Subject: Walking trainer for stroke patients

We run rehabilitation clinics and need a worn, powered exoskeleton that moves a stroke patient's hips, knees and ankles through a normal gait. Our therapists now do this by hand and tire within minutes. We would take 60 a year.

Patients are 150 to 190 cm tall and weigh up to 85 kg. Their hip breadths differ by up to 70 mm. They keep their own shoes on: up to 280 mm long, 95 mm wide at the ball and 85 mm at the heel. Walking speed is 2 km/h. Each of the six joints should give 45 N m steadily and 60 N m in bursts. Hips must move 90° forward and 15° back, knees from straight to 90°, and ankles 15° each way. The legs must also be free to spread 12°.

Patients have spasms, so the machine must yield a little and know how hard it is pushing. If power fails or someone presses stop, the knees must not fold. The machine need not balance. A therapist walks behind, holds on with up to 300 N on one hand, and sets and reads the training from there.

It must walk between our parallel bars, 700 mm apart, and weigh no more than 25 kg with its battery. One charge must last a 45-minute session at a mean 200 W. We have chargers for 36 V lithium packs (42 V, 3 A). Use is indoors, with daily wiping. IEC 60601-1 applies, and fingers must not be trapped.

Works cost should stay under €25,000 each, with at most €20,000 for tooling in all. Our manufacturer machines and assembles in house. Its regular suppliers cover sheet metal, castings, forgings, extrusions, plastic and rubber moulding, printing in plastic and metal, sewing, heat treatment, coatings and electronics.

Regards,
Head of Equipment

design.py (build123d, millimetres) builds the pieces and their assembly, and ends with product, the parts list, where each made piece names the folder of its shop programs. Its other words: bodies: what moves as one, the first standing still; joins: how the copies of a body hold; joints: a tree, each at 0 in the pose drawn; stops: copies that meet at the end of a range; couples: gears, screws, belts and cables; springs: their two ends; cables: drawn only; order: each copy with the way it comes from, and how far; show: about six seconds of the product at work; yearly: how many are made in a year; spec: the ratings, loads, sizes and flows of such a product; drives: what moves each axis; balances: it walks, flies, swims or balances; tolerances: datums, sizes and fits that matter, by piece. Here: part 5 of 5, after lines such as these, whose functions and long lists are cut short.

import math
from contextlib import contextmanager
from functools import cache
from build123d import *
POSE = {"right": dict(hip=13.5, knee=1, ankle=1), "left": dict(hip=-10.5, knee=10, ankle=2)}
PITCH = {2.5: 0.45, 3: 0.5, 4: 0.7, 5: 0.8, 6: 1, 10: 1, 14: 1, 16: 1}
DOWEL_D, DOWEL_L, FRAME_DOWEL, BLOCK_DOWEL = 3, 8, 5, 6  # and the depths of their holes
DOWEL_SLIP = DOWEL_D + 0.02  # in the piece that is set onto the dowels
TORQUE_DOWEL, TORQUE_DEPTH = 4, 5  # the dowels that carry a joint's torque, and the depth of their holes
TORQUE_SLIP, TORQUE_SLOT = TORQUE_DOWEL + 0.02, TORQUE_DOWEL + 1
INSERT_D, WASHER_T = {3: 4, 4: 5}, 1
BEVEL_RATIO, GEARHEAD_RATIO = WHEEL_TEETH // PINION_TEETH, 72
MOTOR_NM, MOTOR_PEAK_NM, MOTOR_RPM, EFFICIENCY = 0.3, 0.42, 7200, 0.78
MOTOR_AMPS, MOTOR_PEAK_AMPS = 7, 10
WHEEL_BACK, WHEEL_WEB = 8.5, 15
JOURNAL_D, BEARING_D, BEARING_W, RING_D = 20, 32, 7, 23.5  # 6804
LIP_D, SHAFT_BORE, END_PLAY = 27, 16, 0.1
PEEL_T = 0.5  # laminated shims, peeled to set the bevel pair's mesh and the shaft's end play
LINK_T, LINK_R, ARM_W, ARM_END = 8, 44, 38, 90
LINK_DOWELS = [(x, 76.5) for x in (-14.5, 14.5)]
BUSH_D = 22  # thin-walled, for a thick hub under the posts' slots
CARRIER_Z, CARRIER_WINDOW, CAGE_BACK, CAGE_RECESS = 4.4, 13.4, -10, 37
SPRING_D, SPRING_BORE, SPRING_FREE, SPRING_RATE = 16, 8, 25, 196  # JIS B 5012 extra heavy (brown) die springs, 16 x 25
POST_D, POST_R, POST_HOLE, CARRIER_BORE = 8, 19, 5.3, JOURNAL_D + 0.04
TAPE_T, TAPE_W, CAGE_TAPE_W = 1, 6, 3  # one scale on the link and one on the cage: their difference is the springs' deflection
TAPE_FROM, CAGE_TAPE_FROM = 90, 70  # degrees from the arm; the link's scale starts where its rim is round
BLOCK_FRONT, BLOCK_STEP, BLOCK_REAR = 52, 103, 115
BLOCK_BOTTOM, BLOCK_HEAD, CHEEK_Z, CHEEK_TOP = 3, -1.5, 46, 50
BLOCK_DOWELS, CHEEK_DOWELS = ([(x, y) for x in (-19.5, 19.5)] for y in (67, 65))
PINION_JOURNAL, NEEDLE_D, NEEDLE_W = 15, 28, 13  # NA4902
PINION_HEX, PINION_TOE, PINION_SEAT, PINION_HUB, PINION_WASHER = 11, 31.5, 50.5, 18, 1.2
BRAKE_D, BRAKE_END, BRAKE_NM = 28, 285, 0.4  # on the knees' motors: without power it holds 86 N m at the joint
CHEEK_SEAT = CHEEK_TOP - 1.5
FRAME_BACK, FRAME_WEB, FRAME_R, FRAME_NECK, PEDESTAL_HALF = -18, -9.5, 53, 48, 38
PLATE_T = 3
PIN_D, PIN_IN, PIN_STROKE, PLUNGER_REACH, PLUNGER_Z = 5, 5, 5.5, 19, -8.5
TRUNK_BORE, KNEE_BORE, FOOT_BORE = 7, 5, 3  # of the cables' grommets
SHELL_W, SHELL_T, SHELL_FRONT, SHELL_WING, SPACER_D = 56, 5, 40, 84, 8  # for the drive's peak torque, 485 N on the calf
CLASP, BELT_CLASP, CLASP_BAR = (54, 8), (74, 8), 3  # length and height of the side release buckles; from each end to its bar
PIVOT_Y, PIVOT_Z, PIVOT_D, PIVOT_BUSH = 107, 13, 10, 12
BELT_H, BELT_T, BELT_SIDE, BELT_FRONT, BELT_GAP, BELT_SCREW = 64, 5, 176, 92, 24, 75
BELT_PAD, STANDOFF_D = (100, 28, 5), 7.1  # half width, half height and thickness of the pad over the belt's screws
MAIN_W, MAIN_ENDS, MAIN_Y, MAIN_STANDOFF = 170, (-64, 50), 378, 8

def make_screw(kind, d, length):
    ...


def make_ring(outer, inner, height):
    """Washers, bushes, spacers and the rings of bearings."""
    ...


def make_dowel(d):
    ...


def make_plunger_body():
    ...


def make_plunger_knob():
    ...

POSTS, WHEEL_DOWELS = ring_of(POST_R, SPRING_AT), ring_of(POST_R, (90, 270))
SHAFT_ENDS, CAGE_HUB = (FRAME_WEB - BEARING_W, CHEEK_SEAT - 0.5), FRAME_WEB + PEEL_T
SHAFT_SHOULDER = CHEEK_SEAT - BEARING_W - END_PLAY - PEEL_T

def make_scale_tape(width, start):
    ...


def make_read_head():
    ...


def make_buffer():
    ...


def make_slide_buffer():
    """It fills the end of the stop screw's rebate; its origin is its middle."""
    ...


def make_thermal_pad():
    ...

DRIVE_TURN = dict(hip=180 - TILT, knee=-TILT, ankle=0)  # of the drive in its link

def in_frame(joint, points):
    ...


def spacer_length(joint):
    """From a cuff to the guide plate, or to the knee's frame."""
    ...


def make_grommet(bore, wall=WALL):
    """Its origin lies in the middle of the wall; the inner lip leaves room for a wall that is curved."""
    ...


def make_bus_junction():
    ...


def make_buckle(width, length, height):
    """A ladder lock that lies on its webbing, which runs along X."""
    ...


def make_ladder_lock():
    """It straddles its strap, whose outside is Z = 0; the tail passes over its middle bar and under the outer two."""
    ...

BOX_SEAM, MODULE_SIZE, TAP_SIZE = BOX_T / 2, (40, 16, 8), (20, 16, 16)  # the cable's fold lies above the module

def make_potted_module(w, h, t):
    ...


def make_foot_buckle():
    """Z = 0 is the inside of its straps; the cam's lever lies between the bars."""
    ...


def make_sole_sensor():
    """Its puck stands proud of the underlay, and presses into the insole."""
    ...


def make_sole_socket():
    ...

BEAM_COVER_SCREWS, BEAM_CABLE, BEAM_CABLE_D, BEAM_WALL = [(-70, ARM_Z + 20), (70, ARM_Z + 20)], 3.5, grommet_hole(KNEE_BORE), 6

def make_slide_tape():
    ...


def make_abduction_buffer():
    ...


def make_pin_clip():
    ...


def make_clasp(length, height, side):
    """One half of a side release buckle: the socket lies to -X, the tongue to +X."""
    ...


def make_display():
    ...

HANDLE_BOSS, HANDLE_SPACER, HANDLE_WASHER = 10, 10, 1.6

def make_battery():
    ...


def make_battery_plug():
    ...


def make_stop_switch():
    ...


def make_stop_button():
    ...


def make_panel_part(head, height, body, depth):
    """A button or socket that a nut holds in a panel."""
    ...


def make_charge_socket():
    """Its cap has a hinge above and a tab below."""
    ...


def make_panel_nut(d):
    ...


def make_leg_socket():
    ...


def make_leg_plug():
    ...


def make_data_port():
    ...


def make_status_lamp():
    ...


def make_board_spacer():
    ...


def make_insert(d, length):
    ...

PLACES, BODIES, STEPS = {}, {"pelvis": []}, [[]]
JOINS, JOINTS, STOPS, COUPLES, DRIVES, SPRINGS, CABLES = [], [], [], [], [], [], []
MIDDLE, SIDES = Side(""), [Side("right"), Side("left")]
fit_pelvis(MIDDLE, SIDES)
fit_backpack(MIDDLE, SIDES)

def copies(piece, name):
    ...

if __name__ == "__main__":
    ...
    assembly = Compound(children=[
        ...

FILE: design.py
        *copies(make_ring(23.8, JOURNAL_D, BEARING_W), "Pinion bearing inner ring"),  # Pinion bearing inner ring
        *copies(make_ring(NEEDLE_D, 20.06, NEEDLE_W), "Needle bearing outer ring"),  # Needle bearing outer ring
        *copies(make_ring(20, PINION_JOURNAL, NEEDLE_W), "Needle bearing inner ring"),  # Needle bearing inner ring
        *copies(make_ring(RING_D, CARRIER_BORE, PEEL_T), "Laminated shim"),  # Laminated shim
        *copies(make_ring(BUSH_D, JOURNAL_D + 0.06, LINK_T), "Link bush"),  # Link bush
        *copies(make_ring(PIVOT_BUSH, PIVOT_D + 0.02, 10), "Pivot bush"),  # Pivot bush
        *copies(make_ring(15, 5.3, PINION_WASHER), "Large washer M5"),  # Large washer M5
        *copies(make_ring(12, 4.3, WASHER_T), "Large washer M4"),  # Large washer M4
        *copies(make_ring(HANDLE_SPACER, 6.4, HANDLE_BOSS), "Handle spacer"),  # Handle spacer
        *copies(make_ring(SPACER_D, 4.3, spacer_length("hip")), "Cuff spacer 8"),  # Cuff spacer 8
        *copies(make_ring(SPACER_D, 4.3, spacer_length("knee")), "Cuff spacer 11"),  # Cuff spacer 11
        *copies(make_ring(18, 6.4, HANDLE_WASHER), "Large washer M6"),  # Large washer M6
        *copies(make_slide_tape(), "Slide tape"),  # Slide tape
        *copies(make_scale_tape(TAPE_W, TAPE_FROM), "Scale tape"),  # Scale tape
        *copies(make_scale_tape(CAGE_TAPE_W, CAGE_TAPE_FROM), "Cage scale tape"),  # Cage scale tape
        *copies(make_read_head(), "Read head"),  # Read head
        *copies(make_thermal_pad(), "Thermal pad"),  # Thermal pad
        *copies(make_buffer(), "Stop buffer"),  # Stop buffer
        *copies(make_abduction_buffer(), "Abduction buffer"),  # Abduction buffer
        *copies(make_slide_buffer(), "Slide buffer"),  # Slide buffer
        *copies(make_plunger_body(), "Plunger body"),  # Plunger body
        *copies(make_plunger_knob(), "Plunger knob"),  # Plunger knob
        *copies(make_grommet(FOOT_BORE), "Grommet 3"),  # Grommet 3
        *copies(make_grommet(KNEE_BORE), "Grommet 5"),  # Grommet 5
        *copies(make_grommet(TRUNK_BORE), "Grommet 7"),  # Grommet 7
        *copies(make_grommet(KNEE_BORE, BEAM_WALL), "Long grommet 5"),  # Long grommet 5
        *copies(make_bus_junction(), "Bus junction"),  # Bus junction
        *copies(make_potted_module(*MODULE_SIZE), "Sensor module"),  # Sensor module
        *copies(make_potted_module(*TAP_SIZE), "Cable tap"),  # Cable tap
        *copies(make_sole_sensor(), "Sole sensor"),  # Sole sensor
        *copies(make_sole_socket(), "Sole socket"),  # Sole socket
        *copies(make_ladder_lock(), "Cuff buckle"),  # Cuff buckle
        *copies(make_clasp(*CLASP, -1), "Cuff clasp socket"),  # Cuff clasp socket
        *copies(make_clasp(*CLASP, 1), "Cuff clasp tongue"),  # Cuff clasp tongue
        *copies(make_foot_buckle(), "Foot buckle"),  # Foot buckle
        *copies(make_buckle(52, 44, 8), "Harness buckle"),  # Harness buckle
        *copies(make_clasp(*BELT_CLASP, -1), "Belt buckle socket"),  # Belt buckle socket
        *copies(make_clasp(*BELT_CLASP, 1), "Belt buckle tongue"),  # Belt buckle tongue
        *copies(make_display(), "Touch display"),  # Touch display
        *copies(make_battery(), "Battery"),  # Battery
        *copies(make_battery_plug(), "Battery plug"),  # Battery plug
        *copies(make_stop_switch(), "Stop switch"),  # Stop switch
        *copies(make_stop_button(), "Stop button"),  # Stop button
        *copies(make_panel_part(19, 3, 16, 24), "Power button"),  # Power button
        *copies(make_charge_socket(), "Charge socket"),  # Charge socket
        *copies(make_leg_socket(), "Leg socket"),  # Leg socket
        *copies(make_panel_nut(16), "Panel nut M16"),  # Panel nut M16
        *copies(make_leg_plug(), "Leg plug"),  # Leg plug
        *copies(make_data_port(), "Data port"),  # Data port
        *copies(make_status_lamp(), "Status lamp"),  # Status lamp
        *copies(make_board_spacer(), "Board spacer"),  # Board spacer
        *copies(make_insert(3, 5), "Insert M3x5"),  # Insert M3x5
        *copies(make_insert(4, 6), "Insert M4x6"),  # Insert M4x6
        *copies(make_insert(4, 8), "Insert M4x8"),  # Insert M4x8
        *copies(make_ring(STANDOFF_D, 4, PLATE_T + BELT_T), "Standoff M4x8"),  # Standoff M4x8
        *copies(make_dowel(DOWEL_D), "Dowel 3x8"),  # Dowel 3x8
        *copies(make_dowel(TORQUE_DOWEL), "Dowel 4x8"),  # Dowel 4x8
        *copies(make_pin_clip(), "Pin clip"),  # Pin clip
        *copies(make_screw("button", 2.5, 5), "Button screw M2.5x5"),  # Button screw M2.5x5
        *copies(make_screw("button", 3, 6), "Button screw M3x6, thread lock"),  # Button screw M3x6, thread lock
        *copies(make_screw("button", 4, 10), "Button screw M4x10, thread lock"),  # Button screw M4x10, thread lock
        *copies(make_screw("button", 4, 12), "Button screw M4x12, thread lock"),  # Button screw M4x12, thread lock
        *copies(make_screw("button", 4, 25), "Button screw M4x25, thread lock"),  # Button screw M4x25, thread lock
        *copies(make_screw("button", 4, 8), "Button screw M4x8, thread lock"),  # Button screw M4x8, thread lock
        *copies(make_screw("button", 5, 12), "Button screw M5x12, thread lock"),  # Button screw M5x12, thread lock
        *copies(make_screw("button", 5, 45), "Button screw M5x45, thread lock"),  # Button screw M5x45, thread lock
        *copies(make_screw("cap", 3, 10), "Cap screw M3x10"),  # Cap screw M3x10
        *copies(make_screw("cap", 3, 10), "Cap screw M3x10, thread lock"),  # Cap screw M3x10, thread lock
        *copies(make_screw("cap", 3, 12), "Cap screw M3x12, nylon patch"),  # Cap screw M3x12, nylon patch
        *copies(make_screw("cap", 3, 12), "Cap screw M3x12, thread lock"),  # Cap screw M3x12, thread lock
        *copies(make_screw("cap", 4, 12), "Cap screw M4x12, thread lock"),  # Cap screw M4x12, thread lock
        *copies(make_screw("cap", 5, 16), "Cap screw M5x16, thread lock"),  # Cap screw M5x16, thread lock
        *copies(make_screw("cap", 5, 20), "Cap screw M5x20, thread lock"),  # Cap screw M5x20, thread lock
        *copies(make_screw("cap", 6, 20), "Cap screw M6x20, thread lock"),  # Cap screw M6x20, thread lock
        *copies(make_screw("countersunk", 3, 8), "Countersunk screw M3x8, thread lock"),  # Countersunk screw M3x8, thread lock
        *copies(make_screw("countersunk", 4, 12), "Countersunk screw M4x12, thread lock"),  # Countersunk screw M4x12, thread lock
        *copies(make_screw("countersunk", 5, 16), "Countersunk screw M5x16, thread lock"),  # Countersunk screw M5x16, thread lock
        *copies(make_screw("tapping", 2.9, 13), "Tapping screw 2.9x13"),  # Tapping screw 2.9x13
        *copies(make_screw("tapping", 2.9, 9.5), "Tapping screw 2.9x9.5"),  # Tapping screw 2.9x9.5
    ])


def made(folder, material, finish, **words):
    return {"folder": folder, "material": material, "finish": finish, **words}


def bought(name, finish=None, material=None, grams=None, **words):
    return {"bought": name, **({"finish": finish, "material": material, "grams": grams} if finish else {}), **words}


def thread(male, d, z0, z1):
    return {"male": male, "d": d, "pitch": PITCH[d], "from": [0, 0, z0], "to": [0, 0, z1]}


def stride(seconds, right, left_leg):
    angles = {f"{side} {joint}": value - POSE[side][joint] for side, leg in (("right", right), ("left", left_leg)) for joint, value in zip(POSE[side], leg)}
    return {"move": angles, "seconds": seconds}


def toleranced(datum, dowels=(), faces=()):
    """Dowel holes, each pattern with its size and the Z of a point on their axes; and the faces whose heights add up along a joint's shaft, which the shims then set."""
    holes = [{"at": [*q, z], "d": d, "size": "H7", "position": 0.02} for points, d, z in dowels for q in points]
    return {"general": "ISO 2768-mK", "datums": [datum], "features": [*holes, *({"at": list(q), "place": STACK_BAND} for q in faces)]}


STACK_BAND, BLOCK_LAND, SEAT_FLOOR, SHOULDER_R = 0.03, BLOCK_FRONT + 2.5, (LIP_D + BEARING_D) / 4, (JOURNAL_D + RING_D) / 4


def frame_tolerances(joint, hand):
    seen = lambda points: [(hand * x, y) for x, y in in_frame(joint, points)]
    return toleranced([*seen([(0, BLOCK_STEP + 1)])[0], BLOCK_BOTTOM], [(seen(BLOCK_DOWELS), DOWEL_D, BLOCK_BOTTOM - 2)], [(SEAT_FLOOR, 0, FRAME_WEB - BEARING_W)])


GEARMOTOR = f"brushless gearmotor 40 mm, 36 V 230 W, {MOTOR_NM} N m, {MOTOR_RPM} rpm, {MOTOR_AMPS} A, with planetary gearbox {GEARHEAD_RATIO}:1, encoder and winding thermistor"
BRAKED_GEARMOTOR = f"{GEARMOTOR}, and power-off holding brake of {BRAKE_NM} N m, 36 V 6 W"
STRIKE, STANCE, PUSH, SWING = (20, 3, 2), (2, 8, 5), (-14, 14, -10), (24, 62, 6)

product = {
    "name": "Lower limb rehabilitation exoskeleton",
    "yearly": 60,
    # 42CrMo4 is bar as sold, quenched and tempered to 30 HRC. The titanium is left bare, and looks like steel.
    # The "foam" of cuffs and pads is faced with cloth, and the "fabric" of belt and shoulder straps is padded webbing
    "pieces": {
        "Right hip frame": made("right_hip_frame", "aluminium 7075-T6", "aluminium"),
        "Left hip frame": made("left_hip_frame", "aluminium 7075-T6", "aluminium"),
        "Right knee frame": made("right_knee_frame", "aluminium 7075-T6", "aluminium"),
        "Left knee frame": made("left_knee_frame", "aluminium 7075-T6", "aluminium"),
        "Right ankle frame": made("right_ankle_frame", "aluminium 7075-T6", "aluminium"),
        "Left ankle frame": made("left_ankle_frame", "aluminium 7075-T6", "aluminium"),
        "Right shank bar": made("right_shank_bar", "aluminium 7075-T6", "aluminium"),
        "Left shank bar": made("left_shank_bar", "aluminium 7075-T6", "aluminium"),
        "Thigh guide plate": made("thigh_guide_plate", "aluminium 6061-T6", "aluminium"),
        "Shank guide plate": made("shank_guide_plate", "aluminium 6061-T6", "aluminium"),
        "Output link": made("output_link", "titanium Ti-6Al-4V", "steel"),
        "Spring cage": made("spring_cage", "aluminium 7075-T6", "aluminium"),
        "Spring cover": made("spring_cover", "aluminium 7075-T6", "aluminium"),
        "Needle race": made("needle_race", "tool steel O1", "steel"),
        "Needle cage": made("needle_cage", "phosphor bronze", "bronze"),
        "Shutter": made("shutter", "PA12", "#1d1d1f plastic"),
        "Joint shaft": made("joint_shaft", "alloy steel 42CrMo4", "blackened steel"),
        "Pinion shaft": made("pinion_shaft", "alloy steel 42CrMo4", "blackened steel"),
        "Pinion block": made("pinion_block", "aluminium 6061-T6", "aluminium"),
        "Cheek": made("cheek", "aluminium 7075-T6", "aluminium"),
        "Joint driver board": made("joint_driver_board", "FR4", "green plastic"),
        "Light board": made("light_board", "FR4", "white plastic"),
        "Main board": made("main_board", "FR4", "green plastic"),
        "Light lens": made("light_lens", "acrylic", "#4fe3dc plastic"),
        "Right upper thigh cover": made("right_upper_thigh_cover", "PA12", "white paint"),
        "Left upper thigh cover": made("left_upper_thigh_cover", "PA12", "white paint"),
        "Right upper thigh liner": made("right_upper_thigh_liner", "PA12", "#1d1d1f plastic"),
        "Left upper thigh liner": made("left_upper_thigh_liner", "PA12", "#1d1d1f plastic"),
        "Right lower thigh cover": made("right_lower_thigh_cover", "PA12", "white paint"),
        "Left lower thigh cover": made("left_lower_thigh_cover", "PA12", "white paint"),
        "Right lower thigh liner": made("right_lower_thigh_liner", "PA12", "#1d1d1f plastic"),
        "Left lower thigh liner": made("left_lower_thigh_liner", "PA12", "#1d1d1f plastic"),
        "Right shank cover": made("right_shank_cover", "PA12", "white paint"),
        "Left shank cover": made("left_shank_cover", "PA12", "white paint"),
        "Right shank liner": made("right_shank_liner", "PA12", "#1d1d1f plastic"),
        "Left shank liner": made("left_shank_liner", "PA12", "#1d1d1f plastic"),
        "Cuff shell": made("cuff_shell", "aluminium 7075-T6", "black paint"),
        "Upper thigh band": made("upper_thigh_band", "foam", "#262628 fabric"),
        "Lower thigh band": made("lower_thigh_band", "foam", "#262628 fabric"),
        "Calf band": made("calf_band", "foam", "#262628 fabric"),
        "Upper thigh strap": made("upper_thigh_strap", "fabric", "#1d1d1f fabric"),
        "Lower thigh strap": made("lower_thigh_strap", "fabric", "#1d1d1f fabric"),
        "Calf strap": made("calf_strap", "fabric", "#1d1d1f fabric"),
        "Cuff box": made("cuff_box", "PA12", "white paint"),
        "Cuff box lid": made("cuff_box_lid", "PA12", "white paint"),
        "Ankle bracket": made("ankle_bracket", "aluminium 7075-T6", "aluminium"),
        "Ankle riser": made("ankle_riser", "aluminium 7075-T6", "aluminium"),
        "Foot plate": made("foot_plate", "aluminium 7075-T6", "black paint"),
        "Tread": made("tread", "rubber", "black rubber"),
        "Heel pad": made("heel_pad", "rubber", "black rubber"),
        "Toe pad": made("toe_pad", "rubber", "black rubber"),
        "Underlay": made("underlay", "foam", "#1d1d1f fabric"),
        "Insole": made("insole", "leather", "#303032 leather"),
        "Heel loop": made("heel_loop", "PA12", "#1d1d1f plastic"),
        "Instep strap": made("instep_strap", "fabric", "#1d1d1f fabric"),
        "Ankle strap": made("ankle_strap", "fabric", "#1d1d1f fabric"),
        "Strap bar": made("strap_bar", "aluminium 6061-T6", "black paint"),
        "Pelvis beam": made("pelvis_beam", "aluminium 6061-T6", "aluminium"),
        "Pelvis arm": made("pelvis_arm", "aluminium 6061-T6", "aluminium"),
        "Beam plate": made("beam_plate", "aluminium 5052-H32", "black paint"),
        "Beam cover": made("beam_cover", "PA12", "white paint"),
        "Right hip block": made("right_hip_block", "aluminium 6061-T6", "aluminium"),
        "Left hip block": made("left_hip_block", "aluminium 6061-T6", "aluminium"),
        "Hip plate": made("hip_plate", "aluminium 6061-T6", "aluminium"),
        "Hip knuckle": made("hip_knuckle", "aluminium 7075-T6", "aluminium"),
        "Abduction pin": made("abduction_pin", "alloy steel 42CrMo4", "blackened steel"),
        "Right hip cover": made("right_hip_cover", "PA12", "white paint"),
        "Left hip cover": made("left_hip_cover", "PA12", "white paint"),
        "Waist belt": made("waist_belt", "fabric", "#1d1d1f fabric"),
        "Belt pad": made("belt_pad", "foam", "#1d1d1f fabric"),
        "Belt strap": made("belt_strap", "fabric", "#1d1d1f fabric"),
        "Strap keeper": made("strap_keeper", "fabric", "#1d1d1f fabric"),
        "Display pod": made("display_pod", "PA12", "white paint"),
        "Display bezel": made("display_bezel", "PA12", "white paint"),
        "Spine plate": made("spine_plate", "aluminium 7075-T6", "aluminium"),

        "Backpack shell": made("backpack_shell", "PA12", "white paint"),
        "Backpack base": made("backpack_base", "PA12", "#303032 plastic"),
        "Battery door": made("battery_door", "PA12", "white paint"),
        "Battery tray": made("battery_tray", "PA12", "#1d1d1f plastic"),
        "Handle": made("handle", "aluminium A356", "aluminium"),
        "Neck pad": made("neck_pad", "foam", "#1d1d1f fabric"),
        "Lumbar pad": made("lumbar_pad", "foam", "#1d1d1f fabric"),
        "Left shoulder strap": made("left_shoulder_strap", "fabric", "#262628 fabric"),
        "Right shoulder strap": made("right_shoulder_strap", "fabric", "#262628 fabric"),
        "Right side strap": made("right_side_strap", "fabric", "#262628 fabric"),
        "Left side strap": made("left_side_strap", "fabric", "#262628 fabric"),
        "Gearhead": bought(GEARMOTOR, "steel", "steel", 250),
        "Gearhead output": bought(GEARMOTOR, "steel", "steel", 170),
        "Motor stator": bought(GEARMOTOR, "blackened steel", "steel", 310),
        "Motor rotor": bought(GEARMOTOR, "steel", "steel", 130),
        "Motor encoder": bought(GEARMOTOR, "black plastic", "PC", 20),
        "Knee gearhead": bought(BRAKED_GEARMOTOR, "steel", "steel", 250),
        "Knee gearhead output": bought(BRAKED_GEARMOTOR, "steel", "steel", 170),
        "Knee motor stator": bought(BRAKED_GEARMOTOR, "blackened steel", "steel", 310),
        "Knee motor rotor": bought(BRAKED_GEARMOTOR, "steel", "steel", 130),
        "Knee motor encoder": bought(BRAKED_GEARMOTOR, "black plastic", "PC", 20),
        "Knee motor brake": bought(BRAKED_GEARMOTOR, "steel", "steel", 55),
        "Bevel wheel": bought("straight bevel gear, module 2, 45 teeth, case-hardened, bore 20 H7, drilled and slotted to order", "steel", "case-hardening steel 16MnCr5", 300),
        "Bevel pinion": bought("straight bevel gear, module 2, 15 teeth, case-hardened, broached to order with a hexagon bore of 11", "steel", "case-hardening steel 16MnCr5", 51),
        "Series spring": bought(f"die spring JIS B 5012 extra heavy (brown, SWB16-25) 16 x 25, {SPRING_RATE} N/mm, shot-peened, ends ground, sorted to a free length of {SPRING_FREE} +-0.1", "brown paint", "spring steel", 19),
        "Joint bearing outer ring": bought("BEARING 6804"),
        "Joint bearing inner ring": bought("BEARING 6804"),
        "Pinion bearing outer ring": bought("BEARING 6804"),
        "Pinion bearing inner ring": bought("BEARING 6804"),
        "Needle bearing outer ring": bought("needle roller bearing NA4902 2RS C3, 15 x 28 x 13", "steel", "bearing steel 100Cr6", 22),
        "Needle bearing inner ring": bought("needle roller bearing NA4902 2RS C3, 15 x 28 x 13", "steel", "bearing steel 100Cr6", 12),
        "Needle roller": bought("needle roller DIN 5402-3 NRB 2 x 7.8 G2, hardened and ground, set in grease", "steel", "bearing steel 100Cr6", 0.2),
        "Laminated shim": bought("laminated shim ring 20 x 23.5, 1 mm in layers of 0.05, peeled to fit", "stainless steel", "stainless steel 304", 0.5),
        "Link bush": bought("wrapped bronze plain bush 20 x 22 x 8", "bronze", "phosphor bronze", 5),
        "Pivot bush": bought("wrapped bronze plain bush 10 x 12 x 10", "bronze", "phosphor bronze", 3),
        "Large washer M5": bought("large washer ISO 7093 M5", "steel", "steel", 1.4),
        "Large washer M4": bought("large washer ISO 7093 M4", "steel", "steel", 1),
        "Handle spacer": bought("aluminium spacer 10 x 6.4 x 10", "aluminium", "aluminium 6061-T6", 1.3),
        "Cuff spacer 8": bought("aluminium spacer 8 x 4.3 x 8", "aluminium", "aluminium 6061-T6", 0.8),
        "Cuff spacer 11": bought("aluminium spacer 8 x 4.3 x 11", "aluminium", "aluminium 6061-T6", 1.1),
        "Large washer M6": bought("large washer ISO 7093 M6", "steel", "steel", 3),
        "Slide tape": bought("self-adhesive filled PTFE guide tape 12 x 0.5, 264 long", "#8a7a62 plastic", "PTFE", 3.5),
        "Scale tape": bought("self-adhesive magnetic scale tape 6 x 1 for the joint encoder", "#4a3b32 plastic", "rubber", 4),
        "Cage scale tape": bought("self-adhesive magnetic scale tape 3 x 1 for the joint encoder", "#4a3b32 plastic", "rubber", 2),
        "Read head": bought("magnetic joint encoder read head for two tracks, 3.3 V, SSI", "black plastic", "PC", 3),
        "Thermal pad": bought("insulating thermal pad 0.5 mm, glass cloth and silicone, 3 W/m K, die-cut", "grey rubber", "silicone", 3),
        "Stop buffer": bought("polyurethane round cord 3 x 7, 90 Shore A", "#d89a2b rubber", "rubber", 0.1),
        "Abduction buffer": bought("polyurethane buffer pad 30 x 14 x 3, 90 Shore A", "#d89a2b rubber", "rubber", 1.5),
        "Slide buffer": bought("polyurethane buffer 7 x 7 x 8, 90 Shore A", "#d89a2b rubber", "rubber", 0.4),
        "Plunger body": bought("spring index plunger M10x1, pin 5, with knob", "stainless steel", "stainless steel 303", 15, threads=[thread(True, 10, 0, 1 - PLUNGER_REACH)]),
        "Plunger knob": bought("spring index plunger M10x1, pin 5, with knob", "white plastic", "stainless steel 303", 12),
        "Grommet 3": bought("split cable grommet 3 x 6", "black rubber", "rubber", 0.2),
        "Grommet 5": bought("split cable grommet 5 x 8", "black rubber", "rubber", 0.2),
        "Grommet 7": bought("split cable grommet 7 x 10", "black rubber", "rubber", 0.3),
        "Long grommet 5": bought("split cable grommet 5 x 8, for a wall of 6", "black rubber", "rubber", 0.4),
        "Bus junction": bought("potted breakout of three 36 V 15 A pairs, each on its own, with CAN and a stop line to all", "black plastic", "PC", 16),
        "Sensor module": bought("inertial and muscle signal sensor module, CAN, 36 V 1 W", "black plastic", "PC", 8),
        "Cable tap": bought("potted tap for a 36 V 15 A pair, CAN and a stop line, with a spur fused at 0.5 A", "black plastic", "PC", 7),
        "Sole sensor": bought("resistive force sensing button 20 x 2.5 with load puck, 1000 N", "steel", "stainless steel 304", 4),
        "Sole socket": bought("sealed four-pole sensor socket", "black plastic", "PC", 3),
        "Cuff buckle": bought("ladder lock buckle for 45 mm webbing", "#1d1d1f plastic", "acetal (POM)", 6),
        "Cuff clasp socket": bought("short side release buckle for 45 mm webbing, 900 N", "#303032 plastic", "acetal (POM)", 9),
        "Cuff clasp tongue": bought("short side release buckle for 45 mm webbing, 900 N", "#303032 plastic", "acetal (POM)", 9),
        "Foot buckle": bought("cam buckle for 38 mm webbing, 900 N", "#303032 plastic", "acetal (POM)", 10),
        "Harness buckle": bought("ladder lock buckle for the harness", "#1d1d1f plastic", "acetal (POM)", 16),
        "Belt buckle socket": bought("side release buckle for 45 mm webbing", "#1d1d1f plastic", "acetal (POM)", 14),
        "Belt buckle tongue": bought("side release buckle for 45 mm webbing", "#1d1d1f plastic", "acetal (POM)", 14),
        "Touch display": bought("7 inch serial touch display module with Wi-Fi, 5 V 3 W", "#15171a plastic", "glass", 240),
        "Battery": bought("lithium-ion battery pack 36 V 7 Ah of high-drain cells, 60 A, with protection board, thermistor and XT60 socket", "#2456a0 plastic", "ABS", 1400),
        "Battery plug": bought("XT60 cable plug, 60 A", "yellow plastic", "PA6", 4),
        "Stop switch": bought("emergency stop button 16 mm, two normally closed contacts, twist to release", "white plastic", "PC", 16, threads=[thread(True, 16, 0, -14)]),
        "Stop button": bought("emergency stop button 16 mm, two normally closed contacts, twist to release", "#d01f2e plastic", "PC", 8),
        "Power button": bought("latching push button 16 mm, 42 V 3 A", "white plastic", "PC", 10, threads=[thread(True, 16, 0, -14)]),
        "Charge socket": bought("charge socket 42 V 3 A with cap", "black plastic", "PC", 12, threads=[thread(True, 16, 0, -14)]),
        "Leg socket": bought("keyed hybrid panel socket, six poles of 48 V 14 A and three for signals", "black plastic", "PC", 18, threads=[thread(True, 16, 0, -14), thread(True, 14, 3, 11)]),
        "Panel nut M16": bought("thin panel nut M16x1", "brass", "brass C360", 3, threads=[thread(False, 16, 0, 3)]),
        "Leg plug": bought("keyed hybrid cable plug with coupling nut, six poles of 48 V 14 A and three for signals", "black plastic", "PC", 24, threads=[thread(False, 14, 0, 8.5)]),
        "Data port": bought("panel module with three USB sockets and a CAN bridge, 5 V", "grey plastic", "PC", 14),
        "Status lamp": bought("green LED light bar 5 x 22, 20 mA", "#b5d334 plastic", "PC", 2),
        "Board spacer": bought("brass hexagon spacer M3 x 8, male and female", "brass", "brass C360", 1.3, threads=[thread(True, 3, 0, -5), thread(False, 3, MAIN_STANDOFF, MAIN_STANDOFF - 6)]),
        "Insert M3x5": bought("INSERT M3x5"),
        "Insert M4x6": bought("INSERT M4x6"),
        "Insert M4x8": bought("INSERT M4x8"),
        "Standoff M4x8": bought("STANDOFF M4x8"),
        "Dowel 3x8": bought("ISO2338 3x8"),
        "Dowel 4x8": bought("ISO2338 4x8"),
        "Pin clip": bought("DIN6799 8"),
        "Button screw M2.5x5": bought("ISO7380 M2.5x5"),
        "Button screw M3x6, thread lock": bought("ISO7380 M3x6"),
        "Button screw M4x10, thread lock": bought("ISO7380 M4x10"),
        "Button screw M4x12, thread lock": bought("ISO7380 M4x12"),
        "Button screw M4x25, thread lock": bought("ISO7380 M4x25"),
        "Button screw M4x8, thread lock": bought("ISO7380 M4x8"),
        "Button screw M5x12, thread lock": bought("ISO7380 M5x12"),
        "Button screw M5x45, thread lock": bought("ISO7380 M5x45"),
        "Cap screw M3x10": bought("ISO4762 M3x10"),
        "Cap screw M3x10, thread lock": bought("ISO4762 M3x10"),
        "Cap screw M3x12, nylon patch": bought("ISO4762 M3x12"),
        "Cap screw M3x12, thread lock": bought("ISO4762 M3x12"),
        "Cap screw M4x12, thread lock": bought("ISO4762 M4x12"),
        "Cap screw M5x16, thread lock": bought("ISO4762 M5x16"),
        "Cap screw M5x20, thread lock": bought("ISO4762 M5x20"),
        "Cap screw M6x20, thread lock": bought("ISO4762 M6x20"),
        "Countersunk screw M3x8, thread lock": bought("ISO10642 M3x8"),
        "Countersunk screw M4x12, thread lock": bought("ISO10642 M4x12"),
        "Countersunk screw M5x16, thread lock": bought("ISO10642 M5x16"),
        "Tapping screw 2.9x13": bought("TAPPING 2.9x13"),
        "Tapping screw 2.9x9.5": bought("TAPPING 2.9x9.5"),
    },
    "bodies": BODIES,
    "joins": JOINS,
    "joints": JOINTS,
    "stops": STOPS,
    "couples": COUPLES,
    "drives": DRIVES,
    "springs": SPRINGS,
    # Rails: battery 36 V, 60 A, to the main board; from it each leg 36 V, 21 A rated and 30 A peak, through its 30 A fuse, stop relay and transistor
    #   switch, and then each joint 36 V, 7 A rated and 10 A peak, through a 10 A fuse of its own. Behind the power button: the logic's 5 V, 3 A and
    #   3.3 V, 0.3 A, and the data ports' 5 V, 3 A from a converter of their own, with a resettable fuse of 1.5 A a side.
    #   On each joint driver board: 12 V and 3.3 V, 0.5 A each, from the joint's 36 V.
    # Each leg's 7 mm cable has a pair of 1 mm2 and two contacts for each joint, with CAN and the stop line. From the breakout in the thigh a 4.5 mm branch
    #   goes to each driver's XT30 plug, and its three signal cores on to the bus plug; the ankle's has a fused tap for the sensor module in the cuff box.
    # Each motor (7 A rated, 10 A peak): the bridge of its joint's driver board, by three cores of 1 mm2 to its MR30 plug. There are no fans.
    # Each knee's power-off brake (36 V, 0.17 A): its driver's brake plug, by a 2 mm cable. It bites when the stop line, the supply or the controller fails.
    #   Then every board also shorts its motor's windings, so that a loaded hip or ankle turns at about 20 degrees a second.
    # Each motor encoder and winding thermistor: the same board's encoder plug, by the 2.5 mm cable.
    # Each joint's read head, which reads the link's scale and the cage's, and each light board: the same board's head and light plugs, by 2 mm cables.
    # Heel and toe sensors: the ankle driver's sole plug, by two 1.2 mm leads each to the sole socket and the screened 3 mm cable from there.
    #   No two plugs of a driver board are alike, so a lead fits only its own.
    # Stop button: one contact drops the stop line and both legs' transistor switches, and the other both relays, by the 3 mm cable to the main board's stop plug.
    # Display, data ports, status lamp, power button and charge socket: each by its own cable to its plug on the main board.
    "cables": CABLES,
    "order": STEPS[0],
    "show": [*[stride(0.48, *legs) for _ in range(3) for legs in ((STANCE, SWING), (PUSH, STRIKE), (SWING, STANCE), (STRIKE, PUSH))],
             stride(0.5, *[tuple(POSE[side].values()) for side in POSE])],
    "tolerances": {"Pinion block": toleranced([0, BLOCK_LAND, BLOCK_BOTTOM], [(BLOCK_DOWELS, DOWEL_SLIP, BLOCK_BOTTOM + 2), (CHEEK_DOWELS, DOWEL_D, CHEEK_Z - 2)], [(0, BLOCK_LAND, CHEEK_Z)]),
                   "Cheek": toleranced([0, BLOCK_LAND, CHEEK_Z], [(CHEEK_DOWELS, DOWEL_SLIP, CHEEK_Z + 2)], [(SEAT_FLOOR, 0, CHEEK_SEAT)]),
                   "Spring cage": toleranced([POST_R, 0, -CARRIER_Z], faces=[(SHOULDER_R, 0, CAGE_HUB), (POSTS[0][0] + POST_D / 2 - 0.7, POSTS[0][1], CARRIER_Z)]),
                   "Spring cover": toleranced([0, POST_R, WHEEL_BACK], [(WHEEL_DOWELS, TORQUE_DOWEL, WHEEL_BACK - 2)], [(0, POST_R, CARRIER_Z)]),
                   "Output link": toleranced([0, ARM_END - 5, LINK_T / 2], [(LINK_DOWELS, TORQUE_DOWEL, LINK_T / 2 - 2)], [(0, ARM_END - 5, -LINK_T / 2)]),
                   "Joint shaft": toleranced([SHOULDER_R, 0, WHEEL_WEB], faces=[(SHOULDER_R, 0, SHAFT_SHOULDER)]),
                   "Hip knuckle": toleranced([0, ARM_END - 5, LINK_T / 2], [(LINK_DOWELS, TORQUE_SLIP, LINK_T / 2 + 2)]),
                   **{f.handed(f"{joint} frame"): frame_tolerances(joint, f.s) for f in SIDES for joint in DRIVE_TURN}},
    # It walks, but the wearer and the therapist keep the balance; empty, it hangs on a stand
    "balances": True,
    # A charge must outlast a session of 45 minutes; the pack's 252 Wh give 1.25 hours at the mean draw.
    "spec": {"grams": 25000, "volts": 36, "watts": 200, "run_hours": 0.75,
             "loads": [{"on": "Handle-2", "newtons": 300, "way": [-1, 0, 0]}, {"on": "Cuff shell-3", "newtons": 485, "way": [1, 0, 0]}]},
}
